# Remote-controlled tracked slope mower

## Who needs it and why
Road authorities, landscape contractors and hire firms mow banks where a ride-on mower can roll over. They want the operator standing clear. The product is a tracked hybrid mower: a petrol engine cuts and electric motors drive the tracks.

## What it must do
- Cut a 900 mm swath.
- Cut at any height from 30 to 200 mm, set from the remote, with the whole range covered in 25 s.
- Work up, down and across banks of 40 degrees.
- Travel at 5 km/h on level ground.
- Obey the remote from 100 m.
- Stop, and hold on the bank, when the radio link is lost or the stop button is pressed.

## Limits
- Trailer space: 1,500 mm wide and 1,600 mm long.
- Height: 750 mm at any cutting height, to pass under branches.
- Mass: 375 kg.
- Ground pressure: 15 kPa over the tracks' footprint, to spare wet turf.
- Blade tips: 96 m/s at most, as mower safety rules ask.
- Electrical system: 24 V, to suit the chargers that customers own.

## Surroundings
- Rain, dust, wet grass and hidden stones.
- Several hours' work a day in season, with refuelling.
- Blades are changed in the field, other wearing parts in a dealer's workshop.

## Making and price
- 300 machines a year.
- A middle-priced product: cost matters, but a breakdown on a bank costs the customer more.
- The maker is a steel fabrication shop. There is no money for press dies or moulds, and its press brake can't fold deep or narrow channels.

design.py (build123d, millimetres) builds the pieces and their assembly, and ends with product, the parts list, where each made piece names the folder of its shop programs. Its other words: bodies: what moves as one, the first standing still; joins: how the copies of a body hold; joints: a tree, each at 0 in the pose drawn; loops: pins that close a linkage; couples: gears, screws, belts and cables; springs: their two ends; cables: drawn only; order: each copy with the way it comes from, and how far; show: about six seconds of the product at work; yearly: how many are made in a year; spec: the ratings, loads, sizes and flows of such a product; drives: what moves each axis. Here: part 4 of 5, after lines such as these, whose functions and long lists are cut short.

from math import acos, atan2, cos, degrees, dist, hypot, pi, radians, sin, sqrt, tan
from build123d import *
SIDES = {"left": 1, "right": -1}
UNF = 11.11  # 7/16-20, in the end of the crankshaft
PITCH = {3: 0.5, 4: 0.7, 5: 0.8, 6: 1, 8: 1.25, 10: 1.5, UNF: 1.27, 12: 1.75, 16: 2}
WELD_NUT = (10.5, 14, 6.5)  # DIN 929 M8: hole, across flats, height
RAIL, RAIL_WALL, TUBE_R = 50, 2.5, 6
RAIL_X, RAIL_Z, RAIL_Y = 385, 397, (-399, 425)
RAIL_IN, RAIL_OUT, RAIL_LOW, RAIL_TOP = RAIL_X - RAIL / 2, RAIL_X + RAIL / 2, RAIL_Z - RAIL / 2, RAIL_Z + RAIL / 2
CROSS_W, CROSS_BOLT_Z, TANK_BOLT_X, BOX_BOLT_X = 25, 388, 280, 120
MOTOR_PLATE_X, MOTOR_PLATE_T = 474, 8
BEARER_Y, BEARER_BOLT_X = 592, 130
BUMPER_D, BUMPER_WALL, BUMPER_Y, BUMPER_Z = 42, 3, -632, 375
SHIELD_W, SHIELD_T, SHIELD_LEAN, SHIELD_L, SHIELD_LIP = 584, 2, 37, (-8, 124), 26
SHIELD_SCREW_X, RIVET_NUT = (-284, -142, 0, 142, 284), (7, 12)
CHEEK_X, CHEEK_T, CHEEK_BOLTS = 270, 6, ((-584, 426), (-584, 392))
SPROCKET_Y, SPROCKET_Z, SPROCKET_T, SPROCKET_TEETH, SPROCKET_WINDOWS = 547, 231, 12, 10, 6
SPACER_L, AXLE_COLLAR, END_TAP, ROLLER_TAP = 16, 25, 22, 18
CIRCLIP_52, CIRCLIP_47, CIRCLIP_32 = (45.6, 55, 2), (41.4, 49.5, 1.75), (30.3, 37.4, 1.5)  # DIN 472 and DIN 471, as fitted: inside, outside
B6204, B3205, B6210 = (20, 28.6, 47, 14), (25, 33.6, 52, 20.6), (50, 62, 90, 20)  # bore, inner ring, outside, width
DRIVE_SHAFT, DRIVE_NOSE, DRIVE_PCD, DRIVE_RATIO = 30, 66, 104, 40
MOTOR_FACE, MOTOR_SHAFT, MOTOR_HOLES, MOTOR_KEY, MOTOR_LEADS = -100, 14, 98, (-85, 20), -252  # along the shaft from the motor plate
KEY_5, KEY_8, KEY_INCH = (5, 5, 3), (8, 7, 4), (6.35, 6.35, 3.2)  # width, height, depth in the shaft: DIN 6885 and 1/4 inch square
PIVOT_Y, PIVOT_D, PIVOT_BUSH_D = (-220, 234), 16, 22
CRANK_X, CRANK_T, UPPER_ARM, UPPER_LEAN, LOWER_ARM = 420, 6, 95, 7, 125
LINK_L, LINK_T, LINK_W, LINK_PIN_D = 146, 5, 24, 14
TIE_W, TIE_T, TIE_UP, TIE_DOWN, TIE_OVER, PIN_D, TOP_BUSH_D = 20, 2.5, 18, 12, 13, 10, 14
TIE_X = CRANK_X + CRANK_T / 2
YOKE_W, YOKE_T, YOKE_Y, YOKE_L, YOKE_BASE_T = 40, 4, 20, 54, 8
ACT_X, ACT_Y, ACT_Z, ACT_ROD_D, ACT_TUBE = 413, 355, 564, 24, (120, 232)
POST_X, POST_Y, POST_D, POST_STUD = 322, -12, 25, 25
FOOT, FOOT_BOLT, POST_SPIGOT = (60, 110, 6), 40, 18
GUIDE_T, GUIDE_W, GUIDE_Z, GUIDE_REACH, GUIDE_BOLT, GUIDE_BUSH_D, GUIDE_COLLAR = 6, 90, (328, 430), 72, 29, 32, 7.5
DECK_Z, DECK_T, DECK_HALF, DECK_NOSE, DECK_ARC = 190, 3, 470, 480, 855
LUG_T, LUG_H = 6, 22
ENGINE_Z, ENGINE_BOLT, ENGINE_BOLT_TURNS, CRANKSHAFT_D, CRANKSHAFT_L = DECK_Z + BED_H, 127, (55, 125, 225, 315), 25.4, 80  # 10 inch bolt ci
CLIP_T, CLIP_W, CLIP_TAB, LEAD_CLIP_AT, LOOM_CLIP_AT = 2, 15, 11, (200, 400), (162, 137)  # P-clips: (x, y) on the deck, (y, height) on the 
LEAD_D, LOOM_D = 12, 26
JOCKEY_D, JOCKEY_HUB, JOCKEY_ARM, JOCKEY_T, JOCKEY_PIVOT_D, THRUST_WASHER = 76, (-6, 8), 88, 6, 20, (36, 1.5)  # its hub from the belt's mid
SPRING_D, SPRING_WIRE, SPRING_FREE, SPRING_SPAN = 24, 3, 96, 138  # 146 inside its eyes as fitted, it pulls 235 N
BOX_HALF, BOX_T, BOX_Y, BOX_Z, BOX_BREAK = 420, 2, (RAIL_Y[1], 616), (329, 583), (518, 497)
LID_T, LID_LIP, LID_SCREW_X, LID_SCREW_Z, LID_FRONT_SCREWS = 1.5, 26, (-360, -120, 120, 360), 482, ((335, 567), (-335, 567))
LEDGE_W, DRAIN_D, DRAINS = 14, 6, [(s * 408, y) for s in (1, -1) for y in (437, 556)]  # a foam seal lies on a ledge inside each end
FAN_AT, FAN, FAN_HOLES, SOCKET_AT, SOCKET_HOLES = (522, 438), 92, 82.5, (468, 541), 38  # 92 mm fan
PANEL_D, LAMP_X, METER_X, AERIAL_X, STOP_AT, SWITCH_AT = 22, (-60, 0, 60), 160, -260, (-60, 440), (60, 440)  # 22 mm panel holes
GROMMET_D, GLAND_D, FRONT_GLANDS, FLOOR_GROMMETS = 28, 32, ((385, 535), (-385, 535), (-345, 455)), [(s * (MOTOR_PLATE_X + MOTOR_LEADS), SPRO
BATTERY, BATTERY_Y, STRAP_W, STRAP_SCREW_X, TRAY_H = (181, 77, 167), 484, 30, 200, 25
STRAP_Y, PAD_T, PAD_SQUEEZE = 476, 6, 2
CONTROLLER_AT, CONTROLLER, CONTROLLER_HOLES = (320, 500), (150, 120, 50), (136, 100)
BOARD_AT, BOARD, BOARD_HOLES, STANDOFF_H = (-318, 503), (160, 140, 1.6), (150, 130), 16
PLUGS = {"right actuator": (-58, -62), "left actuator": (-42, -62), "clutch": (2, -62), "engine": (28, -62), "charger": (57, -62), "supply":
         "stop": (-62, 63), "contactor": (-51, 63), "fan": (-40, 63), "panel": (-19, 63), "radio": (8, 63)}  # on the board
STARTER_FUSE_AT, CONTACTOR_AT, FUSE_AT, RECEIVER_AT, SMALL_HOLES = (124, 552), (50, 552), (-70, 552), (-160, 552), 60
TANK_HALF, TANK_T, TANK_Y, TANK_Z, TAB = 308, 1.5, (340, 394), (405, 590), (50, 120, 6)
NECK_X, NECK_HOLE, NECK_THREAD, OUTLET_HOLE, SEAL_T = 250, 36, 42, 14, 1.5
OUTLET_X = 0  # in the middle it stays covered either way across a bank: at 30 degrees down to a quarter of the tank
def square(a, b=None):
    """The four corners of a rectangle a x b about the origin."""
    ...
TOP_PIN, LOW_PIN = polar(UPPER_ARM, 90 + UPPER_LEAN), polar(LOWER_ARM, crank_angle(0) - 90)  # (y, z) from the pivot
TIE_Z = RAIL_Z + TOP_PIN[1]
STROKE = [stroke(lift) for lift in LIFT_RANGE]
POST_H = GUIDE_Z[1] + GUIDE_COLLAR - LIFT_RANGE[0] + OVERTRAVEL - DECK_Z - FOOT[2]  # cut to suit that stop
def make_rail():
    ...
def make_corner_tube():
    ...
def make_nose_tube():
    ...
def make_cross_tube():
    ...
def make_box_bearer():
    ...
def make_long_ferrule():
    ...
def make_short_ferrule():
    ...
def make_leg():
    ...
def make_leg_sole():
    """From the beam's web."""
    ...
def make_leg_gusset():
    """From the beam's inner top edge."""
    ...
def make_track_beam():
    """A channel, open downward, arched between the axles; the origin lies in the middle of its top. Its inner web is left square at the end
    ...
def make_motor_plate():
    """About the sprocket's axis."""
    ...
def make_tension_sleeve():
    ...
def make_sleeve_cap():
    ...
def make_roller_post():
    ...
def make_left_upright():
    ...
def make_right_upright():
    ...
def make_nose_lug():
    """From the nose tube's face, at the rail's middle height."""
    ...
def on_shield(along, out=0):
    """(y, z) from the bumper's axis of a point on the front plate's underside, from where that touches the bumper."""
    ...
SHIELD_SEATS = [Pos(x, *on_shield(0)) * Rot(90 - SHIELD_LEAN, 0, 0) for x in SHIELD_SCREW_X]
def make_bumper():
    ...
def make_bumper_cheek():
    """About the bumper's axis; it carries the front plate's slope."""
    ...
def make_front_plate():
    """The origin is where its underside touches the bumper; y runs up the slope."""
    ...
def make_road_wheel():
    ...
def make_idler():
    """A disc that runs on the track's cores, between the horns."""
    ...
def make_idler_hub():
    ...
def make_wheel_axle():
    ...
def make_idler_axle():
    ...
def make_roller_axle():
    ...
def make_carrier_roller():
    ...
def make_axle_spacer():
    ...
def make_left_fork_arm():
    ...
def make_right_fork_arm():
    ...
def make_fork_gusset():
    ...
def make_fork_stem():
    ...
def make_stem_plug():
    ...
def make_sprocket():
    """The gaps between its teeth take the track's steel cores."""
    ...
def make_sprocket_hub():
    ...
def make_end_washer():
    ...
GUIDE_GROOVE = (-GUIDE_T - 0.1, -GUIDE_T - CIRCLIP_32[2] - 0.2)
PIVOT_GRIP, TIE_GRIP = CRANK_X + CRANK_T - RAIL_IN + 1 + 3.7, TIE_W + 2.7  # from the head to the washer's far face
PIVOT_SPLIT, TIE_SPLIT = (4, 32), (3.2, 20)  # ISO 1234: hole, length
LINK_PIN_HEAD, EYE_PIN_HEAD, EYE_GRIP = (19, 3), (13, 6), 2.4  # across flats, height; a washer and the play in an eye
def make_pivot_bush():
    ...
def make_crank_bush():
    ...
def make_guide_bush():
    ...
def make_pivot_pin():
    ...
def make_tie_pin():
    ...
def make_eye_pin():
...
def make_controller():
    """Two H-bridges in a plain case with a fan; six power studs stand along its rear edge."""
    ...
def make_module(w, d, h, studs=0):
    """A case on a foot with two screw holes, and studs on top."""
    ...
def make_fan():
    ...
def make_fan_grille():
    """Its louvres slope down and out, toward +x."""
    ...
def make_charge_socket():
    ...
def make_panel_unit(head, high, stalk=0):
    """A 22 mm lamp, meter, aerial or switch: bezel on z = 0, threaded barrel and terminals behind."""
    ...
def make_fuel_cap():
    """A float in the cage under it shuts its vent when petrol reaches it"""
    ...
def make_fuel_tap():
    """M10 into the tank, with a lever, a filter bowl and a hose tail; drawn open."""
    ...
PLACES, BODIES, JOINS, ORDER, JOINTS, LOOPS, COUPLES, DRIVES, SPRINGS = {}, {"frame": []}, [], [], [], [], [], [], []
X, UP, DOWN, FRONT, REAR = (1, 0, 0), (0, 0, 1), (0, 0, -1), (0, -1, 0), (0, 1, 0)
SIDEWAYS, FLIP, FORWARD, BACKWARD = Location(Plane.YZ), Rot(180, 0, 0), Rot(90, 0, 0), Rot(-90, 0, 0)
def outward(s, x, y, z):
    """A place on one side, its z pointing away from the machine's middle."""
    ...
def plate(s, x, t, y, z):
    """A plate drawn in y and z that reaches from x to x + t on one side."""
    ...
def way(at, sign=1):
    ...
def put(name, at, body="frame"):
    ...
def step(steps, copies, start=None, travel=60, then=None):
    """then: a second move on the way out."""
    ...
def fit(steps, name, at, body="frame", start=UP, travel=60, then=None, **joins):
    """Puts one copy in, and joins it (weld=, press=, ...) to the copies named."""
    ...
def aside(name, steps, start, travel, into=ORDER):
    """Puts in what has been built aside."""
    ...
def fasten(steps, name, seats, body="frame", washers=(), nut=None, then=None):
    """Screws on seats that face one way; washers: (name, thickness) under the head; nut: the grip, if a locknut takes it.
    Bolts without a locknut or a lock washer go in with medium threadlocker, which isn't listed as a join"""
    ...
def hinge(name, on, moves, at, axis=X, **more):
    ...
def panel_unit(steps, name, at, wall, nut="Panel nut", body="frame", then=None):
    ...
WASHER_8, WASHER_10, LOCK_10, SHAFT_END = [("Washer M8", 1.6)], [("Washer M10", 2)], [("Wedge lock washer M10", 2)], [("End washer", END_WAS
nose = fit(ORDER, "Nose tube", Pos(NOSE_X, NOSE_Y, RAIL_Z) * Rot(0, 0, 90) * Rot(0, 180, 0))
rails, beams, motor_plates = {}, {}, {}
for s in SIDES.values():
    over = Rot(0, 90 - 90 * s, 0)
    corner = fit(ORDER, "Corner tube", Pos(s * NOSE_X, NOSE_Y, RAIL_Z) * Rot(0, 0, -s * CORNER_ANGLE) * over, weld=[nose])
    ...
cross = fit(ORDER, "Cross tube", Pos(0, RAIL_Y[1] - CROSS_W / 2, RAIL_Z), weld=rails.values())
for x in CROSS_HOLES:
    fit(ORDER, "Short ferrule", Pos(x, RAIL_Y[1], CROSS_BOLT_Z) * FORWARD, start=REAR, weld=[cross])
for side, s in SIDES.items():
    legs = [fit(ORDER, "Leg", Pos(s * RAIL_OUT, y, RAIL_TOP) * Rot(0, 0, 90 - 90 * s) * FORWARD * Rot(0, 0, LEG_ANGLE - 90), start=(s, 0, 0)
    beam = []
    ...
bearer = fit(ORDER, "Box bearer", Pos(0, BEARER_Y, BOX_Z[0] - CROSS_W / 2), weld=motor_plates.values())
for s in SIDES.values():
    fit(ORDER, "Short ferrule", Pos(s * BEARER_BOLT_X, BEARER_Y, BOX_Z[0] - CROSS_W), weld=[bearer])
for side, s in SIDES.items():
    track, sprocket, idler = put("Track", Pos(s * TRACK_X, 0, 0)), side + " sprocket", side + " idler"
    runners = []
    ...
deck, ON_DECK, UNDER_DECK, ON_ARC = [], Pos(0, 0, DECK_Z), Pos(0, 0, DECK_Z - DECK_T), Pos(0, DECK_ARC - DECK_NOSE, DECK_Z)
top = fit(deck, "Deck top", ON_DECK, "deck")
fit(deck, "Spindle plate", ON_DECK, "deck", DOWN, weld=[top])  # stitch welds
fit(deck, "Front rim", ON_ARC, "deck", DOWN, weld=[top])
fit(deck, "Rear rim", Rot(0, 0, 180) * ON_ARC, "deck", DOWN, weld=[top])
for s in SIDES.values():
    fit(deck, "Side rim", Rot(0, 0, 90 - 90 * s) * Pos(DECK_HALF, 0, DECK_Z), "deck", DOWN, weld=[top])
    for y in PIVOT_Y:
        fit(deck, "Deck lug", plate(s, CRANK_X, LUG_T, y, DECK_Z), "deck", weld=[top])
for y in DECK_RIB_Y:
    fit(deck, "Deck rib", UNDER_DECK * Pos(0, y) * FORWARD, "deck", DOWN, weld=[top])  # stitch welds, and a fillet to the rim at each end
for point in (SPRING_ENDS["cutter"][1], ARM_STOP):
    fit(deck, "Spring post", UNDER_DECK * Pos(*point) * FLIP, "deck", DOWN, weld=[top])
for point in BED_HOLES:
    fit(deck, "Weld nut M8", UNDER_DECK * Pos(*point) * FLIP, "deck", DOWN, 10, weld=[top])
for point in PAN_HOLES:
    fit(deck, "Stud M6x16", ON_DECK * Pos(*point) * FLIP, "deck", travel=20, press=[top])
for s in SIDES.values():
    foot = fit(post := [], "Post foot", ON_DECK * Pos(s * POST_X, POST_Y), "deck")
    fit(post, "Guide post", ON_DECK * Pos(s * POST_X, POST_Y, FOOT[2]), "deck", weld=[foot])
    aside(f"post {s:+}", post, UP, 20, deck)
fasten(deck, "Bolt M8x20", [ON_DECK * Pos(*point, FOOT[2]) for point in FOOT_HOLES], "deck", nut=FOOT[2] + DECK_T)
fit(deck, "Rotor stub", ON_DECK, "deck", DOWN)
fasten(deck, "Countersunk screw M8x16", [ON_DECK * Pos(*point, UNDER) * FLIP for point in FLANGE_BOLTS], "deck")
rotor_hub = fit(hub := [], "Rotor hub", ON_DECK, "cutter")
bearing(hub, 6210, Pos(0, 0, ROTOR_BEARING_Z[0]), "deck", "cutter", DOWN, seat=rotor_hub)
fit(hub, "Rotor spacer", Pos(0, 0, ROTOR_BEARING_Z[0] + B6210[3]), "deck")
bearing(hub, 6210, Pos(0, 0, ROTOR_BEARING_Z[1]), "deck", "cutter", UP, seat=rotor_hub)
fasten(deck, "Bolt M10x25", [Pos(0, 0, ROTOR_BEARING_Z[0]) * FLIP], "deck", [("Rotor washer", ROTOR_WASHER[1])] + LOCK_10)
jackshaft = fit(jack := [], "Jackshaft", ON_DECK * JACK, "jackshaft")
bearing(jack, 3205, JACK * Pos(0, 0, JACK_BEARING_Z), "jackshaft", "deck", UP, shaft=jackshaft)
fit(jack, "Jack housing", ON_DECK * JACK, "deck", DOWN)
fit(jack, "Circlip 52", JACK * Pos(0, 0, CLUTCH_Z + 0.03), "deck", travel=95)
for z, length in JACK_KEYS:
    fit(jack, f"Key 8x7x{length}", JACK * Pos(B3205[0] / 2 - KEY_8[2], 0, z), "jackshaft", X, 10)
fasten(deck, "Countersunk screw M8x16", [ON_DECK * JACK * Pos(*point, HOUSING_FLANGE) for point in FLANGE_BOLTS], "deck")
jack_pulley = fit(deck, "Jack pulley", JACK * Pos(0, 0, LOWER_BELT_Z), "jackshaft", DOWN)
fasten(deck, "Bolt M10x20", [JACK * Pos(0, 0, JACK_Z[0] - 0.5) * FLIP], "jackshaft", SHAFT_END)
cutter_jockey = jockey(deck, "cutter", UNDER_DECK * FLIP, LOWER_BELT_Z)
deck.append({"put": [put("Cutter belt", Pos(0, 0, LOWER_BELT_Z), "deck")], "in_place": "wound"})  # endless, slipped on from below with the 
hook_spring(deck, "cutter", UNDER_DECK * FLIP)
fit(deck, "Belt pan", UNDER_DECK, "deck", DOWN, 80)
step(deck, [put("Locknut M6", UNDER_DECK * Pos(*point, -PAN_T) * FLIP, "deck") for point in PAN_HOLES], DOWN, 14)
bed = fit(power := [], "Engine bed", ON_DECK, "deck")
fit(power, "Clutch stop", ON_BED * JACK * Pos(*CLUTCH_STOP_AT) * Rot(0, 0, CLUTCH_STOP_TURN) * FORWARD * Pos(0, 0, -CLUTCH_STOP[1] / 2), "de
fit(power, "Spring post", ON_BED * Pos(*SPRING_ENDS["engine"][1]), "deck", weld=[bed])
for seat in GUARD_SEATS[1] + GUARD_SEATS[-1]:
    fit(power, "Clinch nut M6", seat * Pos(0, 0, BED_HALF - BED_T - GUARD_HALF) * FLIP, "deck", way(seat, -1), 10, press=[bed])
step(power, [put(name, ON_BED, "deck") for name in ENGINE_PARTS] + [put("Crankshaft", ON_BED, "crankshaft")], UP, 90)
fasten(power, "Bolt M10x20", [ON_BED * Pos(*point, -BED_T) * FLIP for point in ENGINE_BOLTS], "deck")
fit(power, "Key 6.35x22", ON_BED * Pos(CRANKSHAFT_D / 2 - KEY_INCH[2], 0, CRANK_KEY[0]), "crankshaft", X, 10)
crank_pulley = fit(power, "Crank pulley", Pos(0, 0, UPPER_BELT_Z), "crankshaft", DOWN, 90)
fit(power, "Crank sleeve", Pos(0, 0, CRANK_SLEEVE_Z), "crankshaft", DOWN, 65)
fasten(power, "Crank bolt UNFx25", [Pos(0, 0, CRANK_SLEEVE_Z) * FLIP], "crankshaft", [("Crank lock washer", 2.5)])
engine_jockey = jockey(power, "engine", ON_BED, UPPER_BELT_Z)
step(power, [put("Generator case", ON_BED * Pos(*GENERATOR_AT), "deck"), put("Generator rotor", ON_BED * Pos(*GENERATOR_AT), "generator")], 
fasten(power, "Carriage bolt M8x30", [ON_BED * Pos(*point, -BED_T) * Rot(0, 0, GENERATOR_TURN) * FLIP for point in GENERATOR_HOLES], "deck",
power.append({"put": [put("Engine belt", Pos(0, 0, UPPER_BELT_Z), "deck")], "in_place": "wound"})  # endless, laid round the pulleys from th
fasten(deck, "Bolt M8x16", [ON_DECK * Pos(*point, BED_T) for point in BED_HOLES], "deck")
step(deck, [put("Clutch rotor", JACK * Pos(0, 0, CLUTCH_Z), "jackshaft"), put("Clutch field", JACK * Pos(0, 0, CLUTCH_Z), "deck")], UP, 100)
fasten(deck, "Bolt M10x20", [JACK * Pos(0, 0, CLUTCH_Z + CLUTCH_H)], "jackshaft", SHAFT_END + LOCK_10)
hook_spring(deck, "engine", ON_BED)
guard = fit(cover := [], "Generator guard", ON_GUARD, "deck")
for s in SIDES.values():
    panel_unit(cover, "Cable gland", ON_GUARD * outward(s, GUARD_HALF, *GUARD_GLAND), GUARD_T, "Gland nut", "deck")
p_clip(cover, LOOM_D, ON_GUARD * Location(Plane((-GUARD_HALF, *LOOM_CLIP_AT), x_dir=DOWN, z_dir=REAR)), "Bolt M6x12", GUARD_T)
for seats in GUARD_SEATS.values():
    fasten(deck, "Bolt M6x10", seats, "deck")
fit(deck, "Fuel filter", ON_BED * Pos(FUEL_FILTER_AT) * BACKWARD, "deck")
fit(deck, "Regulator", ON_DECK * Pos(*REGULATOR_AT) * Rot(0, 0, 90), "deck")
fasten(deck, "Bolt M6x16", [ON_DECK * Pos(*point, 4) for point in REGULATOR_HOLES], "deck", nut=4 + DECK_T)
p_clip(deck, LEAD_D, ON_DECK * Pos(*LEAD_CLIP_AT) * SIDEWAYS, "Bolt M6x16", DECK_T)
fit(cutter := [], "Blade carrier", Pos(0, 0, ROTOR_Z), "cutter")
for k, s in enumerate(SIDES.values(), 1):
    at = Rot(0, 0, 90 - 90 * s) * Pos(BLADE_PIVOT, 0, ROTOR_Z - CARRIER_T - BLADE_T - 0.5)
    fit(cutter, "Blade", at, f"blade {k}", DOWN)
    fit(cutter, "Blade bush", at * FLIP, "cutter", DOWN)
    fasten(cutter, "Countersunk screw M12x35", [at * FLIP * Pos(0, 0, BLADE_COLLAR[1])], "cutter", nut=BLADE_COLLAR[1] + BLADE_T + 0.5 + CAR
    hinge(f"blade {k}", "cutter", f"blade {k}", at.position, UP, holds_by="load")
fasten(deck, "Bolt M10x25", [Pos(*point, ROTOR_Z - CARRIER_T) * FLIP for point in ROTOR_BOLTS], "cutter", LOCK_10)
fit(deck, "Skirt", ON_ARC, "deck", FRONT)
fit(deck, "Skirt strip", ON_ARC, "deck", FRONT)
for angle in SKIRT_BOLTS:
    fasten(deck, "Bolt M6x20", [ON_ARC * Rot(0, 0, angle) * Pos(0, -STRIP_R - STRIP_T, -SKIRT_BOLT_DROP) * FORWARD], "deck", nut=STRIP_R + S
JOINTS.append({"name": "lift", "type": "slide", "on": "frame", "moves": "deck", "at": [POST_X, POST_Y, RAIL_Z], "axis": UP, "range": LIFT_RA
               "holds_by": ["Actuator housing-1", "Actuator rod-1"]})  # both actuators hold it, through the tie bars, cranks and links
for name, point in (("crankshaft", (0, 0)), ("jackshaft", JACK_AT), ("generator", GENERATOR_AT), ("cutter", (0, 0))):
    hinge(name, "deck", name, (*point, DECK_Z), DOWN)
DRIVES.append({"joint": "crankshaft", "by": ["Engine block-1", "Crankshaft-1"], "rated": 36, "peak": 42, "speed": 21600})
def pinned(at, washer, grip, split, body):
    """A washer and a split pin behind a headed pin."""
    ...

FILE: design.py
# Guides, bell cranks, tie bars and actuators
for side, s in SIDES.items():
    guide = fit(bracket := [], "Post guide", Pos(s * RAIL_IN, POST_Y, RAIL_Z) * Rot(0, 0, 90 - 90 * s))
    for z in (GUIDE_Z[0] + GUIDE_T, GUIDE_Z[1]):
        fit(bracket, "Guide bush", Pos(s * POST_X, POST_Y, z), travel=15, press=[guide])
        fit(bracket, "Circlip 32", Pos(s * POST_X, POST_Y, z + GUIDE_GROOVE[1] + 0.05), start=DOWN, travel=10)
    aside(side + " guide", bracket, UP, 240)
    for k in (1, -1):
        fasten(ORDER, "Bolt M8x70", [outward(s, RAIL_OUT, POST_Y + k * GUIDE_BOLT, RAIL_Z)], washers=WASHER_8, nut=RAIL + GUIDE_T, then=(0, 80 * k, 0))
    post_top = ON_DECK * Pos(s * POST_X, POST_Y, FOOT[2] + POST_H)
    fit(ORDER, "Washer M16", post_top, "deck", travel=25)
    fit(ORDER, "Locknut M16", post_top * Pos(0, 0, 3), "deck", travel=25)

    tie, body, ram = side + " tie bar", side + " actuator body", side + " actuator"
    for which, y in zip(("front", "rear"), PIVOT_Y):
        crank, link = f"{side} {which} crank", f"{side} {which} link"
        low, eye = (y + LOW_PIN[0], RAIL_Z + LOW_PIN[1]), (y, DECK_Z + LUG_H)
        fit(ORDER, "Pivot bush", outward(s, RAIL_OUT, y, RAIL_Z), start=(s, 0, 0), travel=55, press=[rails[s]])
        arm = fit(lever := [], "Bell crank", plate(s, CRANK_X, CRANK_T, y, RAIL_Z), crank)
        pivot = outward(s, CRANK_X + CRANK_T, y, RAIL_Z) * Rot(0, 0, 90 - 90 * s)
        fit(lever, "Pivot pin", pivot, crank, (s, 0, 0), 85, press=[arm])
        fit(lever, "Crank bush", outward(s, CRANK_X + CRANK_T, y + TOP_PIN[0], TIE_Z), crank, (s, 0, 0), 15, press=[arm])
        aside(crank, lever, (s, 0, 0), 85)
        fit(ORDER, "Hanger link", plate(s, CRANK_X - LINK_T - 0.4, LINK_T, *eye) * Rot(0, 0, degrees(atan2(low[1] - eye[1], low[0] - eye[0]))), link, (-s, 0, 0), 20)
        for point, holder in ((low, crank), (eye, "deck")):
            fit(ORDER, "Link pin", outward(s, CRANK_X, *point), holder, (-s, 0, 0), 95, (0, 0, 400))
            fit(ORDER, "Washer M10", outward(s, CRANK_X + CRANK_T, *point), holder, (s, 0, 0), 18)
            fit(ORDER, "Locknut M10", outward(s, CRANK_X + CRANK_T + 2, *point), holder, (s, 0, 0), 16)
        pinned(pivot, "Washer M16", PIVOT_GRIP, PIVOT_SPLIT, crank)
        hinge(crank, "frame", crank, (s * TIE_X, y, RAIL_Z))
        hinge(link, crank, link, (s * CRANK_X, *low))
        LOOPS.append({"between": [link, "deck"], "at": [s * CRANK_X, *eye], "axis": X})
    at = Pos(s * TIE_X, sum(PIVOT_Y) / 2 + TOP_PIN[0], TIE_Z) * Rot(0, 0, 90 - 90 * s)
    bar = fit(tied := [], "Tie bar", at, tie)
    fit(tied, "Tie cheek", at * Pos(-TIE_W / 2, 0, 0) * SIDEWAYS, tie, DOWN, weld=[bar])  # stitch welds
    base = fit(tied, "Yoke base", Pos(s * ACT_X, YOKE_Y, TIE_Z + TIE_UP), tie, weld=[bar])
    for x in (ACT_X - YOKE_W / 2, ACT_X + YOKE_W / 2 - YOKE_T):
        fit(tied, "Yoke ear", plate(s, x, YOKE_T, YOKE_Y, TIE_Z + TIE_UP), tie, weld=[base])
    aside(tie, tied, UP, 40)
    for y in PIVOT_Y:
        at = outward(s, TIE_X + TIE_W / 2, y + TOP_PIN[0], TIE_Z) * Rot(0, 0, 90 - 90 * s)
        fit(ORDER, "Tie pin", at, tie, (s, 0, 0), 40)
        pinned(at, "Washer M10", TIE_GRIP, TIE_SPLIT, tie)
    hinge(tie, f"{side} front crank", tie, (s * TIE_X, PIVOT_Y[0] + TOP_PIN[0], TIE_Z))
    LOOPS.append({"between": [tie, f"{side} rear crank"], "at": [s * TIE_X, PIVOT_Y[1] + TOP_PIN[0], TIE_Z], "axis": X})

    at = Pos(s * ACT_X, ACT_Y, ACT_Z) * FORWARD * Rot(0, 0, 90 - 90 * s)
    parts = step(ORDER, [put("Actuator " + name, at, body) for name in ("housing", "clevis", "cap", "tube", "wiper")] + [put("Actuator rod", at, ram)], UP, 70)
    for name, y, width, holder in (("Eye pin", ACT_Y, TIE_W, body), ("Rod pin", YOKE_Y, YOKE_W, tie)):
        fit(ORDER, "Washer M10", outward(s, ACT_X + width / 2, y, ACT_Z), holder, (s, 0, 0), 10)
        at = outward(s, ACT_X + width / 2 + 2, y, ACT_Z) * FLIP * Pos(0, 0, width + EYE_GRIP)
        fit(ORDER, name, at, holder, (s, 0, 0), 65)
        fit(ORDER, "Washer M8", at, holder, (-s, 0, 0), 16)
        fit(ORDER, "Locknut M8", at * Pos(0, 0, 1.6), holder, (-s, 0, 0), 14)
    hinge(body, "frame", body, (s * ACT_X, ACT_Y, ACT_Z))
    JOINTS.append({"name": ram, "type": "slide", "on": body, "moves": ram, "at": [s * ACT_X, ACT_Y - ACT_BORE_END, ACT_Z], "axis": FRONT, "range": STROKE})
    LOOPS.append({"between": [ram, tie], "at": [s * ACT_X, YOKE_Y, ACT_Z], "axis": X})
    DRIVES.append({"joint": ram, "by": [parts[0], parts[-1]], "rated": 3000, "peak": 3500, "speed": 7, "brake": True})

# Bumper and front plate
ON_BUMPER = Pos(0, BUMPER_Y, BUMPER_Z)
hoop = fit(bumper := [], "Bumper", ON_BUMPER)
for s in SIDES.values():
    fit(bumper, "Bumper cheek", plate(s, CHEEK_X, CHEEK_T, BUMPER_Y, BUMPER_Z), start=REAR, weld=[hoop])
for seat in SHIELD_SEATS:  # drawn without the bulge that setting gives them
    fit(bumper, "Rivet nut M5", ON_BUMPER * seat * FLIP, start=way(seat), travel=15, crimp=[hoop])
aside("bumper", bumper, FRONT, 80)
for s in SIDES.values():
    fasten(ORDER, "Bolt M10x25", [outward(s, CHEEK_X + CHEEK_T, *point) for point in CHEEK_BOLTS], nut=2 * CHEEK_T)
fit(ORDER, "Front plate", ON_BUMPER * Pos(0, *on_shield(0)) * Rot(90 - SHIELD_LEAN, 0, 0), start=way(SHIELD_SEATS[0]))
fasten(ORDER, "Screw M5x16", [ON_BUMPER * seat * Pos(0, 0, SHIELD_T) for seat in SHIELD_SEATS])

# Rear box and tank
tray = fit(box := [], "Box tray", BOX_AT)
for side, s in SIDES.items():
    wall = fit(box, side.title() + " box end", plate(s, BOX_IN, BOX_T, BOX_Y[0], BOX_Z[0]), start=(s, 0, 0), weld=[tray])
    ledge = fit(box, "Lid ledge", BOX_AT * Pos(s * (BOX_IN - LEDGE_W / 2), 0), weld=[wall])
    fit(box, "Lid seal", BOX_AT * Pos(s * (BOX_IN - LEDGE_W / 2), 0), glue=[ledge])
fit(box, "Battery tray", Pos(0, BATTERY_Y, FLOOR_Z), travel=260, weld=[tray])  # spot welds
for point in STANDOFFS:
    fit(box, "Standoff M3x16", Pos(*point, BOX_Z[0]), start=DOWN, travel=20, press=[tray])
for d, points in ((4, FLOOR_SCREWS), (5, STRAP_HOLES)):
    for point in points:
        fit(box, f"Clinch nut M{d}", Pos(*point, BOX_Z[0]) * FLIP, start=DOWN, travel=10, press=[tray])
for x in LID_SCREW_X:
    fit(box, "Clinch nut M5", Pos(x, BOX_Y[1] - BOX_T, LID_SCREW_Z) * FORWARD, start=FRONT, travel=10, press=[tray])
for x, z in LID_FRONT_SCREWS:
    fit(box, "Clinch nut M5", Pos(x, BOX_Y[0] + BOX_T, z) * BACKWARD, start=REAR, travel=10, press=[tray])
for x, z in FRONT_GLANDS:
    panel_unit(box, "Cable gland", Pos(x, BOX_Y[0], z) * FORWARD, BOX_T, "Gland nut", then=(-x / 4, 0, 160))
step(box, [put("Grommet", Pos(*point, BOX_Z[0])) for point in FLOOR_GROMMETS], DOWN, 15)
aside("box", box, UP, 120)
fasten(ORDER, "Bolt M8x40", [Pos(s * BEARER_BOLT_X, BEARER_Y, FLOOR_Z) for s in (1, -1)], nut=BOX_T + CROSS_W)
fasten(ORDER, "Bolt M8x40", [Pos(s * BOX_BOLT_X, RAIL_Y[1] - CROSS_W, CROSS_BOLT_Z) * FORWARD for s in (1, -1)], nut=BOX_T + CROSS_W)
shell = fit(tank := [], "Tank front", TANK_AT)
back = fit(tank, "Tank back", Pos(0, TANK_Y[1], sum(TANK_Z) / 2) * FORWARD, start=REAR, weld=[shell])
for s in SIDES.values():
    fit(tank, "Tank end", plate(s, TANK_IN, TANK_T, TANK_Y[0], TANK_Z[0]), start=(s, 0, 0), weld=[shell, back])
    fit(tank, "Tank tab", Pos(s * TANK_BOLT_X, TANK_Y[1] + TAB[2], CROSS_BOLT_Z) * FORWARD, start=REAR, weld=[back])
NECK, OUTLET = TANK_AT * Pos(NECK_X, NECK_Y, TANK_H), TANK_AT * Pos(OUTLET_X, NECK_Y) * Rot(0, 180, 0) * Rot(0, 0, -90)
fit(tank, "Tank neck", NECK, weld=[shell])
fit(tank, "Tank outlet", OUTLET, start=DOWN, weld=[shell])
fit(tank, "Bonded seal", OUTLET * Pos(0, 0, 16), start=DOWN, travel=10)
fit(tank, "Fuel tap", OUTLET * Pos(0, 0, 16 + SEAL_T), start=DOWN, travel=20)
fit(tank, "Fuel cap", NECK, travel=25)
aside("tank", tank, UP, 280)
fasten(ORDER, "Bolt M8x45", [Pos(s * TANK_BOLT_X, BOX_Y[0] + BOX_T, CROSS_BOLT_Z) * BACKWARD for s in (1, -1)], nut=TAB[2] + CROSS_W + BOX_T, then=(0, 0, -100))

# Electrics
ON_FLOOR = Pos(0, 0, FLOOR_Z)
for name, point in (("Motor controller", CONTROLLER_AT), ("Starter fuse", STARTER_FUSE_AT), ("Contactor", CONTACTOR_AT), ("Main fuse", FUSE_AT), ("Receiver", RECEIVER_AT)):
    fit(ORDER, name, ON_FLOOR * Pos(*point), travel=260)
fasten(ORDER, "Screw M4x8", [ON_FLOOR * Pos(*point, 3) for point in FLOOR_SCREWS])
BOARD_Z = BOX_Z[0] + STANDOFF_H
fit(ORDER, "Relay board", Pos(*BOARD_AT, BOARD_Z), travel=30, then=(0, 25, 230))
fasten(ORDER, "Screw M3x6", [Pos(*point, BOARD_Z + BOARD[2]) for point in STANDOFFS])
BATTERY_X = [s * BATTERY[0] / 2 for s in SIDES.values()]
for x in BATTERY_X:
    fit(ORDER, "Battery", ON_FLOOR * Pos(x, BATTERY_Y, BOX_T), travel=260)
strap = fit(clamp := [], "Battery strap", ON_FLOOR * Pos(0, STRAP_Y))
fit(clamp, "Battery pad", ON_FLOOR * Pos(0, STRAP_Y, STRAP_H - BOX_T), start=DOWN, travel=10, glue=[strap])
aside("strap", clamp, UP, 260)
fasten(ORDER, "Screw M5x10", [ON_FLOOR * Pos(*point, BOX_T) for point in STRAP_HOLES])
POLE_X, POLE_Y, POLE_Z = BATTERY[0] / 2 + POLE[0], BATTERY_Y + POLE[1], FLOOR_Z + BOX_T + BATTERY[2] + POLE_H
fit(ORDER, "Battery link", Pos(0, POLE_Y, POLE_Z), travel=90)
fasten(ORDER, "Screw M5x10", [Pos(s * LINK_HALF, POLE_Y, POLE_Z + LINK_BAR[1]) for s in (1, -1)])
fit(ORDER, "Fan", outward(1, BOX_IN, *FAN_AT) * FLIP, start=(-1, 0, 0), travel=LEDGE_W + 2, then=(0, 0, 200))
for s, screw, grip in ((1, "Screw M4x40", 25), (-1, "Screw M4x14", 0)):
    at = outward(s, BOX_HALF, *FAN_AT)
    fit(ORDER, "Fan grille", at * Rot(0, 0, 90 - 90 * s), start=(s, 0, 0), travel=10)
    fasten(ORDER, screw, [at * Pos(*point, 5) for point in square(FAN_HOLES)], nut=5 + BOX_T + grip, then=(-30 * s, 0, 0) * (not grip))
fit(ORDER, "Charging socket", Pos(BOX_HALF, *SOCKET_AT) * SIDEWAYS, start=X, travel=30)
fasten(ORDER, "Screw M4x14", [outward(1, BOX_HALF + 3, *point) for point in SOCKET_SCREWS], nut=3 + BOX_T)
for name, (x, z) in (("Stop button", STOP_AT), ("Main switch", SWITCH_AT)):
    panel_unit(ORDER, name, Pos(x, BOX_Y[1], z) * BACKWARD, BOX_T)
fit(lid := [], "Box lid", BOX_AT)
for name, seat in zip(("Red lamp", "Yellow lamp", "Green lamp", "Meter", "Aerial"), PANEL_SEATS):
    panel_unit(lid, name, BOX_AT * seat, LID_T)
aside("lid", lid, UP, 120)
fasten(ORDER, "Screw M5x10", [Pos(x, BOX_Y[1] + LID_T, LID_SCREW_Z) * BACKWARD for x in LID_SCREW_X])
fasten(ORDER, "Screw M5x10", [Pos(x, BOX_Y[0] - LID_T, z) * FORWARD for x, z in LID_FRONT_SCREWS])


def copies(name, piece):
    return [at * piece for at in PLACES[name]]


if __name__ == "__main__":
    assembly = Compound(children=[
        *copies("Nose tube", make_nose_tube()),  # Nose tube
        *copies("Corner tube", make_corner_tube()),  # Corner tube
        *copies("Rail", make_rail()),  # Rail
        *copies("Nose lug", make_nose_lug()),  # Nose lug
        *copies("Long ferrule", make_long_ferrule()),  # Long ferrule
        *copies("Cross tube", make_cross_tube()),  # Cross tube
        *copies("Short ferrule", make_short_ferrule()),  # Short ferrule
        *copies("Leg", make_leg()),  # Leg
        *copies("Track beam", make_track_beam()),  # Track beam
        *copies("Tension sleeve", make_tension_sleeve()),  # Tension sleeve
        *copies("Sleeve cap", make_sleeve_cap()),  # Sleeve cap
        *copies("Roller post", make_roller_post()),  # Roller post
        *copies("Roller axle", make_roller_axle()),  # Roller axle
        *copies("Leg sole", make_leg_sole()),  # Leg sole
        *copies("Leg gusset", make_leg_gusset()),  # Leg gusset
        *copies("Motor plate", make_motor_plate()),  # Motor plate
        *copies("Left upright", make_left_upright()),  # Left upright
        *copies("Right upright", make_right_upright()),  # Right upright
        *copies("Box bearer", make_box_bearer()),  # Box bearer
        *copies("Track", make_track()),  # Track
        *copies("Left fork arm", make_left_fork_arm()),  # Left fork arm
        *copies("Right fork arm", make_right_fork_arm()),  # Right fork arm
        *copies("Fork gusset", make_fork_gusset()),  # Fork gusset
        *copies("Fork stem", make_fork_stem()),  # Fork stem

        *copies("Stem plug", make_stem_plug()),  # Stem plug
        *copies("Thin nut M16", make_nut(16, 24, 8)),  # Thin nut M16
        *copies("Bolt M16x100", make_bolt(16, 100)),  # Bolt M16x100
        *copies("Idler hub", make_idler_hub()),  # Idler hub
        *copies("Idler", make_idler()),  # Idler
        *copies("Idler axle", make_idler_axle()),  # Idler axle
        *copies("Inner ring 6204", make_ring(B6204[0], B6204[1], B6204[3])),  # Inner ring 6204
        *copies("Outer ring 6204", make_ring(B6204[1] + 0.6, B6204[2], B6204[3])),  # Outer ring 6204
        *copies("Axle spacer", make_axle_spacer()),  # Axle spacer
        *copies("Washer M10", make_ring(10.5, 20, 2)),  # Washer M10
        *copies("Wide washer M10", make_ring(10.5, 30, 2.5)),  # Wide washer M10
        *copies("Bolt M10x25", make_bolt(10, 25)),  # Bolt M10x25
        *copies("Road wheel", make_road_wheel()),  # Road wheel
        *copies("Wheel axle", make_wheel_axle()),  # Wheel axle
        *copies("Bolt M10x20", make_bolt(10, 20)),  # Bolt M10x20
        *copies("Carrier roller", make_carrier_roller()),  # Carrier roller
        *copies("Circlip 47", make_circlip(*CIRCLIP_47)),  # Circlip 47
        *copies("Wide washer M8", make_ring(8.4, 24, 2)),  # Wide washer M8
        *copies("Bolt M8x16", make_bolt(8, 16)),  # Bolt M8x16
        *copies("Motor stator", make_motor_stator()),  # Motor stator
        *copies("Motor rotor", make_motor_rotor()),  # Motor rotor
        *copies("Key 5x5x20", make_key(KEY_5, MOTOR_KEY[1])),  # Key 5x5x20
        *copies("Reducer housing", make_reducer_housing()),  # Reducer housing
        *copies("Reducer sun", make_reducer_sun()),  # Reducer sun
        *copies("Reducer shaft", make_reducer_shaft()),  # Reducer shaft
        *copies("Bolt M6x20", make_bolt(6, 20)),  # Bolt M6x20
        *copies("Sprocket hub", make_sprocket_hub()),  # Sprocket hub
        *copies("Sprocket", make_sprocket()),  # Sprocket
        *copies("End washer", make_end_washer()),  # End washer
        *copies("Wedge lock washer M10", make_ring(10.7, 16.6, 2)),  # Wedge lock washer M10
        *copies("Deck top", make_deck_top()),  # Deck top
        *copies("Spindle plate", make_spindle_plate()),  # Spindle plate
        *copies("Front rim", make_front_rim()),  # Front rim
        *copies("Rear rim", make_rear_rim()),  # Rear rim
        *copies("Side rim", make_side_rim()),  # Side rim
        *copies("Deck lug", make_deck_lug()),  # Deck lug
        *copies("Deck rib", make_deck_rib()),  # Deck rib
        *copies("Spring post", make_spring_post()),  # Spring post
        *copies("Weld nut M8", make_weld_nut()),  # Weld nut M8
        *copies("Stud M6x16", make_stud(6, 16)),  # Stud M6x16
        *copies("Post foot", make_post_foot()),  # Post foot
        *copies("Guide post", make_guide_post()),  # Guide post
        *copies("Bolt M8x20", make_bolt(8, 20)),  # Bolt M8x20
        *copies("Locknut M8", make_locknut(8)),  # Locknut M8
        *copies("Clinch nut M6", make_clinch_nut(6)),  # Clinch nut M6
        *copies("Rotor stub", make_rotor_stub()),  # Rotor stub
        *copies("Countersunk screw M8x16", make_countersunk_screw(8, 16, 5)),  # Countersunk screw M8x16
        *copies("Rotor hub", make_rotor_hub()),  # Rotor hub
        *copies("Inner ring 6210", make_ring(B6210[0], B6210[1], B6210[3], 1.1)),  # Inner ring 6210
        *copies("Outer ring 6210", make_ring(B6210[1] + 0.6, B6210[2], B6210[3])),  # Outer ring 6210
        *copies("Rotor spacer", make_rotor_spacer()),  # Rotor spacer
        *copies("Rotor washer", make_rotor_washer()),  # Rotor washer
        *copies("Jack housing", make_jack_housing()),  # Jack housing
        *copies("Jackshaft", make_jackshaft()),  # Jackshaft
        *copies("Inner ring 3205", make_ring(B3205[0], B3205[1], B3205[3])),  # Inner ring 3205
        *copies("Outer ring 3205", make_ring(B3205[1] + 0.6, B3205[2], B3205[3])),  # Outer ring 3205
        *copies("Circlip 52", make_circlip(*CIRCLIP_52)),  # Circlip 52
        *copies("Key 8x7x18", make_key(KEY_8, 18)),  # Key 8x7x18
        *copies("Key 8x7x40", make_key(KEY_8, 40)),  # Key 8x7x40
        *copies("Jack pulley", make_jack_pulley()),  # Jack pulley
        *copies("Cutter jockey arm", make_cutter_jockey_arm()),  # Cutter jockey arm
        *copies("Engine jockey arm", make_engine_jockey_arm()),  # Engine jockey arm
        *copies("Thrust washer", make_ring(JOCKEY_PIVOT_D, *THRUST_WASHER)),  # Thrust washer
        *copies("Jockey bush", make_jockey_bush()),  # Jockey bush
        *copies("Bolt M10x30", make_bolt(10, 30)),  # Bolt M10x30
        *copies("Jockey spring", make_jockey_spring()),  # Jockey spring
        *copies("Jockey spacer", make_jockey_spacer()),  # Jockey spacer
        *copies("Jockey hub", make_jockey_hub()),  # Jockey hub
        *copies("Jockey pulley", make_jockey_pulley()),  # Jockey pulley
        *copies("Cutter belt", make_belt(LOWER_BELT)),  # Cutter belt
        *copies("Belt pan", make_belt_pan()),  # Belt pan
        *copies("Bolt M6x10", make_bolt(6, 10)),  # Bolt M6x10
        *copies("Engine bed", make_engine_bed()),  # Engine bed
        *copies("Clutch stop", make_clutch_stop()),  # Clutch stop
        *copies("Engine block", make_engine_block()),  # Engine block
        *copies("Rocker cover", make_rocker_cover()),  # Rocker cover
        *copies("Engine shroud", make_engine_shroud()),  # Engine shroud
        *copies("Fan screen", make_fan_screen()),  # Fan screen
        *copies("Air cleaner", make_air_cleaner()),  # Air cleaner
        *copies("Silencer", make_silencer()),  # Silencer
        *copies("Silencer guard", make_silencer_guard()),  # Silencer guard
        *copies("Oil filler", make_oil_filler()),  # Oil filler
        *copies("Oil cap", make_oil_cap()),  # Oil cap
        *copies("Crankshaft", make_crankshaft()),  # Crankshaft
        *copies("Key 6.35x22", make_key(KEY_INCH, CRANK_KEY[1])),  # Key 6.35x22
        *copies("Crank pulley", make_crank_pulley()),  # Crank pulley
        *copies("Crank sleeve", make_crank_sleeve()),  # Crank sleeve
        *copies("Crank lock washer", make_ring(11.4, 18.5, 2.5)),  # Crank lock washer
        *copies("Crank bolt UNFx25", make_bolt(UNF, 25)),  # Crank bolt UNFx25
        *copies("Generator case", make_generator_case()),  # Generator case
        *copies("Generator rotor", make_generator_rotor()),  # Generator rotor
        *copies("Carriage bolt M8x30", make_carriage_bolt()),  # Carriage bolt M8x30
        *copies("Clutch rotor", make_clutch_rotor()),  # Clutch rotor
        *copies("Clutch field", make_clutch_field()),  # Clutch field
        *copies("Engine belt", make_belt(UPPER_BELT)),  # Engine belt
        *copies("Generator guard", make_generator_guard()),  # Generator guard
        *copies("Cable gland", make_gland()),  # Cable gland
        *copies("Gland nut", make_nut(GLAND_D, 39, 6)),  # Gland nut
        *copies("P-clip 26", make_p_clip(LOOM_D)),  # P-clip 26
        *copies("Bolt M6x12", make_bolt(6, 12)),  # Bolt M6x12
        *copies("Locknut M6", make_locknut(6)),  # Locknut M6
        *copies("Regulator", make_regulator()),  # Regulator
        *copies("Fuel filter", make_fuel_filter()),  # Fuel filter
        *copies("Bolt M6x16", make_bolt(6, 16)),  # Bolt M6x16
        *copies("P-clip 12", make_p_clip(LEAD_D)),  # P-clip 12
        *copies("Blade carrier", make_blade_carrier()),  # Blade carrier
        *copies("Blade", make_blade()),  # Blade
        *copies("Blade bush", make_blade_bush()),  # Blade bush
        *copies("Countersunk screw M12x35", make_countersunk_screw(12, 35, 8)),  # Countersunk screw M12x35
        *copies("Locknut M12", make_locknut(12)),  # Locknut M12
        *copies("Skirt", make_skirt()),  # Skirt
        *copies("Skirt strip", make_skirt_strip()),  # Skirt strip
        *copies("Post guide", make_post_guide()),  # Post guide
        *copies("Guide bush", make_guide_bush()),  # Guide bush
        *copies("Circlip 32", make_circlip(*CIRCLIP_32)),  # Circlip 32
        *copies("Washer M8", make_ring(8.4, 16, 1.6)),  # Washer M8
        *copies("Bolt M8x70", make_bolt(8, 70)),  # Bolt M8x70
        *copies("Washer M16", make_ring(17, 30, 3)),  # Washer M16
        *copies("Locknut M16", make_locknut(16)),  # Locknut M16
        *copies("Pivot bush", make_pivot_bush()),  # Pivot bush
        *copies("Bell crank", make_bell_crank()),  # Bell crank
        *copies("Pivot pin", make_pivot_pin()),  # Pivot pin
        *copies("Crank bush", make_crank_bush()),  # Crank bush
        *copies("Hanger link", make_hanger_link()),  # Hanger link
        *copies("Link pin", make_link_pin()),  # Link pin
        *copies("Locknut M10", make_locknut(10)),  # Locknut M10
        *copies("Split pin 4x32", make_split_pin(*PIVOT_SPLIT, PIVOT_D)),  # Split pin 4x32
        *copies("Tie bar", make_tie_bar()),  # Tie bar
        *copies("Tie cheek", make_tie_cheek()),  # Tie cheek
        *copies("Yoke base", make_yoke_base()),  # Yoke base
        *copies("Yoke ear", make_yoke_ear()),  # Yoke ear
        *copies("Tie pin", make_tie_pin()),  # Tie pin
        *copies("Split pin 3.2x20", make_split_pin(*TIE_SPLIT, PIN_D)),  # Split pin 3.2x20
        *copies("Actuator housing", make_actuator_housing()),  # Actuator housing
        *copies("Actuator clevis", make_actuator_clevis()),  # Actuator clevis
        *copies("Actuator cap", make_actuator_cap()),  # Actuator cap
        *copies("Actuator tube", make_actuator_tube()),  # Actuator tube
        *copies("Actuator wiper", make_actuator_wiper()),  # Actuator wiper
        *copies("Actuator rod", make_actuator_rod()),  # Actuator rod
        *copies("Eye pin", make_eye_pin()),  # Eye pin
        *copies("Rod pin", make_rod_pin()),  # Rod pin
        *copies("Bumper", make_bumper()),  # Bumper
        *copies("Bumper cheek", make_bumper_cheek()),  # Bumper cheek
        *copies("Rivet nut M5", make_ring(5, *RIVET_NUT)),  # Rivet nut M5
        *copies("Front plate", make_front_plate()),  # Front plate
        *copies("Screw M5x16", make_screw(5, 16)),  # Screw M5x16
        *copies("Box tray", make_box_tray()),  # Box tray
        *copies("Left box end", make_left_box_end()),  # Left box end
        *copies("Right box end", make_right_box_end()),  # Right box end
        *copies("Lid ledge", make_lid_ledge()),  # Lid ledge
        *copies("Lid seal", make_lid_seal()),  # Lid seal
        *copies("Battery tray", make_battery_tray()),  # Battery tray
        *copies("Standoff M3x16", make_ring(3, STANDOFF_D, STANDOFF_H)),  # Standoff M3x16
        *copies("Clinch nut M4", make_clinch_nut(4)),  # Clinch nut M4
        *copies("Clinch nut M5", make_clinch_nut(5)),  # Clinch nut M5
        *copies("Grommet", make_grommet()),  # Grommet
        *copies("Bolt M8x40", make_bolt(8, 40)),  # Bolt M8x40
        *copies("Tank front", make_tank_front()),  # Tank front
        *copies("Tank back", make_tank_back()),  # Tank back
        *copies("Tank end", make_tank_end()),  # Tank end
        *copies("Tank tab", make_tank_tab()),  # Tank tab
        *copies("Tank neck", make_tank_neck()),  # Tank neck
        *copies("Tank outlet", make_tank_outlet()),  # Tank outlet
        *copies("Bonded seal", make_ring(10.7, 16, SEAL_T)),  # Bonded seal
        *copies("Fuel tap", make_fuel_tap()),  # Fuel tap
        *copies("Fuel cap", make_fuel_cap()),  # Fuel cap
        *copies("Bolt M8x45", make_bolt(8, 45)),  # Bolt M8x45
        *copies("Motor controller", make_controller()),  # Motor controller
        *copies("Starter fuse", make_module(46, 34, 26, 2)),  # Starter fuse
        *copies("Contactor", make_module(44, 44, 58, 2)),  # Contactor
        *copies("Main fuse", make_module(46, 38, 26, 2)),  # Main fuse
        *copies("Receiver", make_module(46, 28, 16)),  # Receiver
        *copies("Screw M4x8", make_screw(4, 8)),  # Screw M4x8
        *copies("Relay board", make_relay_board()),  # Relay board
        *copies("Screw M3x6", make_screw(3, 6)),  # Screw M3x6
        *copies("Battery", make_battery()),  # Battery
        *copies("Battery strap", make_battery_strap()),  # Battery strap
        *copies("Battery pad", make_battery_pad()),  # Battery pad
        *copies("Screw M5x10", make_screw(5, 10)),  # Screw M5x10
        *copies("Battery link", make_battery_link()),  # Battery link
        *copies("Fan", make_fan()),  # Fan
        *copies("Fan grille", make_fan_grille()),  # Fan grille
        *copies("Screw M4x40", make_screw(4, 40)),  # Screw M4x40
        *copies("Locknut M4", make_locknut(4)),  # Locknut M4
        *copies("Screw M4x14", make_screw(4, 14)),  # Screw M4x14
        *copies("Charging socket", make_charge_socket()),  # Charging socket
        *copies("Stop button", make_panel_unit(40, 30, 14)),  # Stop button
        *copies("Panel nut", make_nut(PANEL_D, 27, 6)),  # Panel nut
        *copies("Main switch", make_panel_unit(26, 20, 2)),  # Main switch
        *copies("Box lid", make_box_lid()),  # Box lid
        *copies("Red lamp", make_panel_unit(28, 9)),  # Red lamp
        *copies("Yellow lamp", make_panel_unit(28, 9)),  # Yellow lamp
        *copies("Green lamp", make_panel_unit(28, 9)),  # Green lamp
        *copies("Meter", make_panel_unit(30, 9)),  # Meter
        *copies("Aerial", make_panel_unit(44, 16)),  # Aerial
    ])

# ---------------------------------------------------------------- What each piece is

BLACK, ZINC, YELLOW_ZINC = "#1c1d20 paint", "zinc steel", "#b09a55 zinc steel"
MADE = {
    ("mild steel S235", BLACK): ["Rail", "Corner tube", "Nose tube", "Cross tube", "Box bearer", "Long ferrule", "Short ferrule", "Leg", "Leg sole", "Leg gusset", "Track beam", "Tension sleeve", "Sleeve cap", "Roller post", "Nose lug", "Bumper",
                                 "Bumper cheek", "Front plate", "Left fork arm", "Right fork arm", "Fork gusset", "Fork stem", "Stem plug", "Bell crank", "Hanger link", "Tie bar", "Tie cheek", "Yoke base", "Yoke ear",
                                 "Post guide", "Deck top", "Deck rib", "Front rim", "Rear rim", "Side rim", "Skirt strip", "Deck lug", "Clutch stop"],
    ("steel DC01", BLACK): ["Generator guard", "Belt pan", "Box tray", "Left box end", "Right box end", "Lid ledge", "Box lid", "Battery tray", "Battery strap", "Tank front", "Tank back", "Tank end"],
    ("structural steel S355", BLACK): ["Motor plate", "Left upright", "Right upright", "Roller axle", "Spindle plate", "Engine bed", "Sprocket", "Sprocket hub", "Blade carrier", "Tank tab", "Tank neck", "Tank outlet",
                                       "Engine jockey arm", "Cutter jockey arm", "Jockey spacer", "Spring post"],
    ("structural steel S355", ZINC): ["Guide post", "Post foot", "End washer", "Rotor washer"],
    ("structural steel S355", YELLOW_ZINC): ["Idler", "Idler hub"],
    ("steel C45", YELLOW_ZINC): ["Pivot pin", "Tie pin", "Eye pin", "Rod pin", "Link pin"],
    ("ductile iron", YELLOW_ZINC): ["Road wheel"],
    ("steel C45", ZINC): ["Wheel axle", "Idler axle", "Crank pulley", "Jack pulley", "Jack housing", "Jackshaft", "Rotor stub", "Rotor hub", "Blade bush"],
    ("free-cutting steel 11SMnPb30", ZINC): ["Axle spacer", "Rotor spacer", "Crank sleeve"],
    ("wear steel 450 HB", BLACK): ["Blade"],
    ("phosphor bronze", "bronze"): ["Pivot bush", "Crank bush", "Jockey bush"],
    ("copper", "copper"): ["Battery link"],
    ("PA6", "#e3dc96 plastic"): ["Carrier roller"],
    ("acetal (POM)", "black plastic"): ["Guide bush"],
    ("rubber NR", "black rubber"): ["Skirt"],
    ("FR4", "green"): ["Relay board"],
}


def thread(d, start, end, male=False, pitch=None):
    return {"male": male, "d": d, "pitch": pitch or PITCH[d], "from": list(start), "to": list(end)}


def bought(name, finish, material, grams, *threads, **more):
    return {"bought": name, "finish": finish, "material": material, "grams": grams, **({"threads": list(threads)} if threads else {}), **more}


ENGINE = "petrol engine 608 cc OHV, vertical shaft 25.4 x 80, 22 hp, 12 V starter and fuel solenoid, automatic choke, highest no-load speed 3600 rpm including governor tolerance, with silencer and fused loom"
MOTOR, REDUCER = "separately excited brushed DC motor 24 V 1.2 kW 2800 to 5600 rpm with spring brake and thermistor", "planetary reducer 40:1, 230 N m, sealed"
ACTUATOR = "linear actuator 24 V 3000 N at 7 mm/s, 125 stroke, self-locking worm and lead screw, with limit switches"
CLUTCH, GENERATOR = "electric clutch with shaft brake 24 V 50 W, 110 N m, bore 25, pulley 8PK", "permanent-magnet generator 28 V 1500 W at 4700 rpm, pulley 8PK"
JOCKEY_UNIT = "flat idler pulley 76 x 31 with sealed bearing, bore 10"
PANEL_THREAD = thread(PANEL_D, (0, 0, 0), (0, 0, -16), True, 1)
STANDARD = {"Bolt": "ISO4017", "Screw": "ISO7380", "Countersunk screw": "ISO10642", "Locknut": "ISO10511", "Thin nut": "ISO4035", "Washer": "ISO7089", "Clinch nut": "CLINCH", "Standoff": "STANDOFF", "Stud": "STUD"}
PIECES = {name: {"folder": name.lower().replace(" ", "_"), "material": material, "finish": finish} for (material, finish), names in MADE.items() for name in names}

PIECES |= {name: {"bought": f"{STANDARD[kind]} {size}", **({"finish": YELLOW_ZINC} if kind in ("Bolt", "Washer") else {})} for name in PLACES for kind, _, size in [name.rpartition(" ")] if kind in STANDARD}
PIECES |= {name: bought("parallel key " + name[4:], "steel", "steel C45", grams) for name, grams in (("Key 5x5x20", 4), ("Key 6.35x22", 7), ("Key 8x7x18", 7), ("Key 8x7x40", 17))}
PIECES |= {f"{ring} ring {size}": bought(f"sealed ball bearing {size}-2RS C3", "steel", "bearing steel 100Cr6", grams)
           for ring, size, grams in (("Inner", 6204, 36), ("Outer", 6204, 70), ("Inner", 3205, 65), ("Outer", 3205, 115), ("Inner", 6210, 160), ("Outer", 6210, 300))}
PIECES |= {f"Split pin {d}x{length}": bought(f"split pin ISO 1234 {d} x {length}", ZINC, "steel", round(d * d * length / 150, 1), set=True) for d, length in (PIVOT_SPLIT, TIE_SPLIT)}
PIECES |= {name + " lamp": bought("LED panel lamp 22 mm 24 V 0.5 W", name.lower() + " plastic", "PC", 18, PANEL_THREAD) for name in ("Red", "Yellow", "Green")}
PIECES |= {
    "Wide washer M8": bought("washer ISO 7093 8.4 x 24 x 2", YELLOW_ZINC, "steel", 6),
    "Wide washer M10": bought("washer ISO 7093 10.5 x 30 x 2.5", YELLOW_ZINC, "steel", 12),
    "Thrust washer": bought("PTFE-faced thrust washer 20 x 36 x 1.5", "bronze", "steel", 8),
    "Weld nut M8": bought("hexagon weld nut DIN 929 M8", "steel", "mild steel S235", 6, thread(8, (0, 0, -0.9), (0, 0, WELD_NUT[2]))),
    "Crank bolt UNFx25": bought("hexagon bolt 7/16-20 UNF x 1 inch, grade 8", YELLOW_ZINC, "steel", 30, thread(UNF, (0, 0, 0), (0, 0, -25), True)),
    "Crank lock washer": bought("wedge lock washer pair DIN 25201 11.4 x 18.5 x 2.5", ZINC, "steel", 3),
    "Wedge lock washer M10": bought("wedge lock washer pair DIN 25201 10.7 x 16.6 x 2", ZINC, "steel", 2),
    "Carriage bolt M8x30": bought("cup head square neck bolt ISO 8678 M8x30", ZINC, "steel", 17, thread(8, (0, 0, -3), (0, 0, -30), True)),
    "Rivet nut M5": bought("blind rivet nut M5 7 x 12, flush head", ZINC, "steel", 2, thread(5, (0, 0, 0), (0, 0, RIVET_NUT[1]))),
    "Circlip 52": bought("circlip DIN 472 52 x 2", "blackened steel", "spring steel", 8, flexible=True),
    "Circlip 47": bought("circlip DIN 472 47 x 1.75", "blackened steel", "spring steel", 7, flexible=True),
    "Circlip 32": bought("circlip DIN 471 32 x 1.5", "blackened steel", "spring steel", 4, flexible=True),
    "Track": bought("rubber track 180 x 72 x 41 with steel cores and cords", "#3a3c40 rubber", "rubber NR", 24000),
    "Motor stator": bought(MOTOR, BLACK, "steel", 6000),
    "Motor rotor": bought(MOTOR, "copper", "steel", 3500),
    "Reducer housing": bought(REDUCER, BLACK, "aluminium", 3500, *[thread(10, (*point, 0), (*point, -18)) for point in square(DRIVE_PCD / sqrt(2))],
                              *[thread(6, (*point, MOTOR_FACE), (*point, MOTOR_FACE + 14)) for point in square(MOTOR_HOLES)]),
    "Reducer sun": bought(REDUCER, "steel", "steel", 150),
    "Reducer shaft": bought(REDUCER, "steel", "steel", 1800, thread(10, (0, 0, DRIVE_HUB[1] - 0.5), (0, 0, DRIVE_HUB[1] - 0.5 - END_TAP))),
    "Actuator housing": bought(ACTUATOR, "black plastic", "aluminium", 1360),
    "Actuator clevis": bought(ACTUATOR, "aluminium", "aluminium", 40),
    "Actuator cap": bought(ACTUATOR, "aluminium", "aluminium", 40),
    "Actuator tube": bought(ACTUATOR, "aluminium", "aluminium", 180),
    "Actuator wiper": bought(ACTUATOR, "black plastic", "PA6", 10),
    "Actuator rod": bought(ACTUATOR, "aluminium", "aluminium", 220),
    "Engine block": bought(ENGINE, "aluminium", "aluminium", 21000, *[thread(10, (*point, 0), (*point, 26)) for point in ENGINE_BOLTS]),
    "Rocker cover": bought(ENGINE, "aluminium", "aluminium", 300),
    "Engine shroud": bought(ENGINE, "#2a2b2e plastic", "PP", 1200),
    "Fan screen": bought(ENGINE, "black plastic", "PP", 100),
    "Air cleaner": bought(ENGINE, "#2a2b2e plastic", "PP", 700),
    "Silencer": bought(ENGINE, BLACK, "steel", 2000),
    "Silencer guard": bought(ENGINE, BLACK, "steel", 400),
    "Oil filler": bought(ENGINE, "black plastic", "PA6", 60),
    "Oil cap": bought(ENGINE, "yellow plastic", "PA6", 30),
    "Crankshaft": bought(ENGINE, "steel", "steel", 12000, thread(UNF, (0, 0, -CRANKSHAFT_L), (0, 0, CRANK_TAP - CRANKSHAFT_L))),
    "Clutch rotor": bought(CLUTCH, ZINC, "steel", 3300),
    "Clutch field": bought(CLUTCH, ZINC, "steel", 1200),
    "Generator case": bought(GENERATOR, "aluminium", "aluminium", 3600),
    "Generator rotor": bought(GENERATOR, "steel", "steel", 2600),
    "Engine belt": bought("ribbed belt 8PK1065", "black rubber", "rubber EPDM", 170),
    "Cutter belt": bought("ribbed belt 8PK1020", "black rubber", "rubber EPDM", 165),
    "Jockey spring": bought(f"extension spring DIN 2097, wire {SPRING_WIRE}, outer {SPRING_D}, 19 coils, free length {SPRING_FREE}, 4.7 N/mm, with eyes", ZINC, "spring steel", 78),
    "Jockey pulley": bought(JOCKEY_UNIT, ZINC, "steel", 330),
    "Jockey hub": bought(JOCKEY_UNIT, "steel", "steel", 50),
    "Regulator": bought("rectifier and charge regulator 28 V 60 A", "aluminium", "aluminium", 350),
    "Battery": bought("sealed lead-acid battery 12 V 20 Ah, high rate, 300 A peak", "#303236 plastic", "ABS", 6000, *[thread(5, (s * POLE[0], POLE[1], BATTERY[2] + POLE_H), (s * POLE[0], POLE[1], BATTERY[2] - 4)) for s in (1, -1)]),
    "Motor controller": bought("two-channel H-bridge controller 24 V, 2 x 100 A, with field and brake outputs, thermistor and radio inputs, current and ramp limits, and fan", "#d8d8d0 paint", "aluminium", 900),
    "Contactor": bought("DC contactor 200 A, coil 24 V 5 W", "black plastic", "PBT-GF30", 350),
    "Main fuse": bought("fuse block 32 V: 200 A drives, 80 A generator, 15 A controls", "black plastic", "PBT-GF30", 120),
    "Starter fuse": bought("bolt-down fuse 32 V 175 A in its holder", "black plastic", "PBT-GF30", 80),
    "Battery pad": bought("self-adhesive foam strip 25 x 6", "black foam", "foam", 8),
    "Lid seal": bought("self-adhesive closed-cell EPDM foam strip 14 x 5", "black foam", "foam", 3),
    "Receiver": bought("radio receiver 2.4 GHz, 8 channels, 5 V 0.3 W, with fail-safe and aerial socket", "black plastic", "ABS", 25),
    "Aerial": bought("low puck aerial 2.4 GHz for a 22 mm hole, IP67, with coaxial lead", "black plastic", "ABS", 30, PANEL_THREAD),
    "Fan": bought("fan 92 mm 24 V 3 W", "black plastic", "PBT-GF30", 100),
    "Fan grille": bought("louvred filter grille IP54 for a 92 mm fan", "black plastic", "ABS", 25),
    "Charging socket": bought("capped charging socket 24 V 10 A", "black plastic", "PA6", 25),
    "Stop button": bought("emergency stop switch 22 mm, latching, break contact 24 V 6 A", "red plastic", "PA6", 50, PANEL_THREAD),
    "Main switch": bought("rotary main switch 22 mm 24 V 20 A", "black plastic", "PA6", 45, PANEL_THREAD),
    "Meter": bought("voltage and hour meter 22 mm 24 V 0.5 W", "black plastic", "PC", 25, PANEL_THREAD),
    "Panel nut": bought("panel nut M22x1", "black plastic", "PA6", 3, thread(PANEL_D, (0, 0, 0), (0, 0, 6), pitch=1)),
    "Grommet": bought("rubber grommet 22 in 28 x 2", "black rubber", "rubber EPDM", 4),
    "Cable gland": bought("cable gland M32x1.5 with multi-hole insert", "black plastic", "PA6", 25, thread(GLAND_D, (0, 0, 0), (0, 0, -10), True, 1.5)),
    "Gland nut": bought("gland nut M32x1.5", "black plastic", "PA6", 4, thread(GLAND_D, (0, 0, 0), (0, 0, 6), pitch=1.5)),
    **{f"P-clip {d}": bought(f"rubber-lined P-clip {d} x {CLIP_W}", ZINC, "steel", d) for d in (LEAD_D, LOOM_D)},
    "Bonded seal": bought("bonded seal M10, steel ring with NBR lip, 10.7 x 16 x 1.5", ZINC, "steel", 1),
    "Fuel cap": bought("fuel cap M42x1.5 with NBR gasket and a roll-over float valve in its vent", "#1e8fd0 plastic", "PA6", 45, thread(NECK_THREAD, (0, 0, 17), (0, 0, 27), pitch=1.5)),
    "Fuel filter": bought("in-line petrol filter for 6 mm hose", "#d8dcd8 plastic", "PA6", 15),
    "Fuel tap": bought("fuel tap M10 with filter bowl", ZINC, "zinc", 70, thread(10, (0, 0, 0), (0, 0, -12), True)),
}


def cable(d, finish, **runs):
    """A cable along a polyline on each body that carries it, its corners rounded; between two bodies it hangs free."""
    through = []
    for body, run in runs.items():
        points = [Vector(point) for point in run]
        ways = [(b - a).normalized() for a, b in zip(points, points[1:])]
        marks = [(points[0], ways[0])]
        for point, before, after in zip(points[1:], ways, ways[1:]):
            back = 3.3 * d * tan(radians(before.get_angle(after)) / 2)
            marks += [(point - before * back, before), (point + after * back, after)]
        through += [[body.replace("_", " "), [round(v, 1) for v in point], [round(v, 3) for v in heading]] for point, heading in marks + [(points[-1], ways[-1])]]
    return {"d": d, "finish": finish, "through": through}


def plug(name, high, along=0):
    """Up from a plug on the relay board to a height."""
    x, y = about(BOARD_AT, [PLUGS[name]])[0]
    return [(x + along, y, BOARD_Z + BOARD[2]), (x + along, y, high)]


def stud(n):
    """A power stud of the controller: battery minus and plus, right motor, left motor."""
    return CONTROLLER_AT[0] - 50 + 20 * n, CONTROLLER_AT[1] + 46, FLOOR_Z + CONTROLLER[2] + 10


def motor_lead(s, dx, dy, high):
    """Up from a motor's terminal box through the floor."""
    x = s * (MOTOR_PLATE_X + MOTOR_LEADS + dx)
    return [(x, SPROCKET_Y + dy, SPROCKET_Z + TERMINAL_H), (x, SPROCKET_Y + dy, high)]


RED, DARK, ORANGE = "#b02018 rubber", "black rubber", "#e0541e plastic"
PLUS, MINUS = (-POLE_X, POLE_Y, POLE_Z), (POLE_X, POLE_Y, POLE_Z)
*LAMP_ENDS, AERIAL_END = [[(BOX_AT * seat * Pos(0, 0, z)).position for z in (-38, -50)] for seat in PANEL_SEATS]
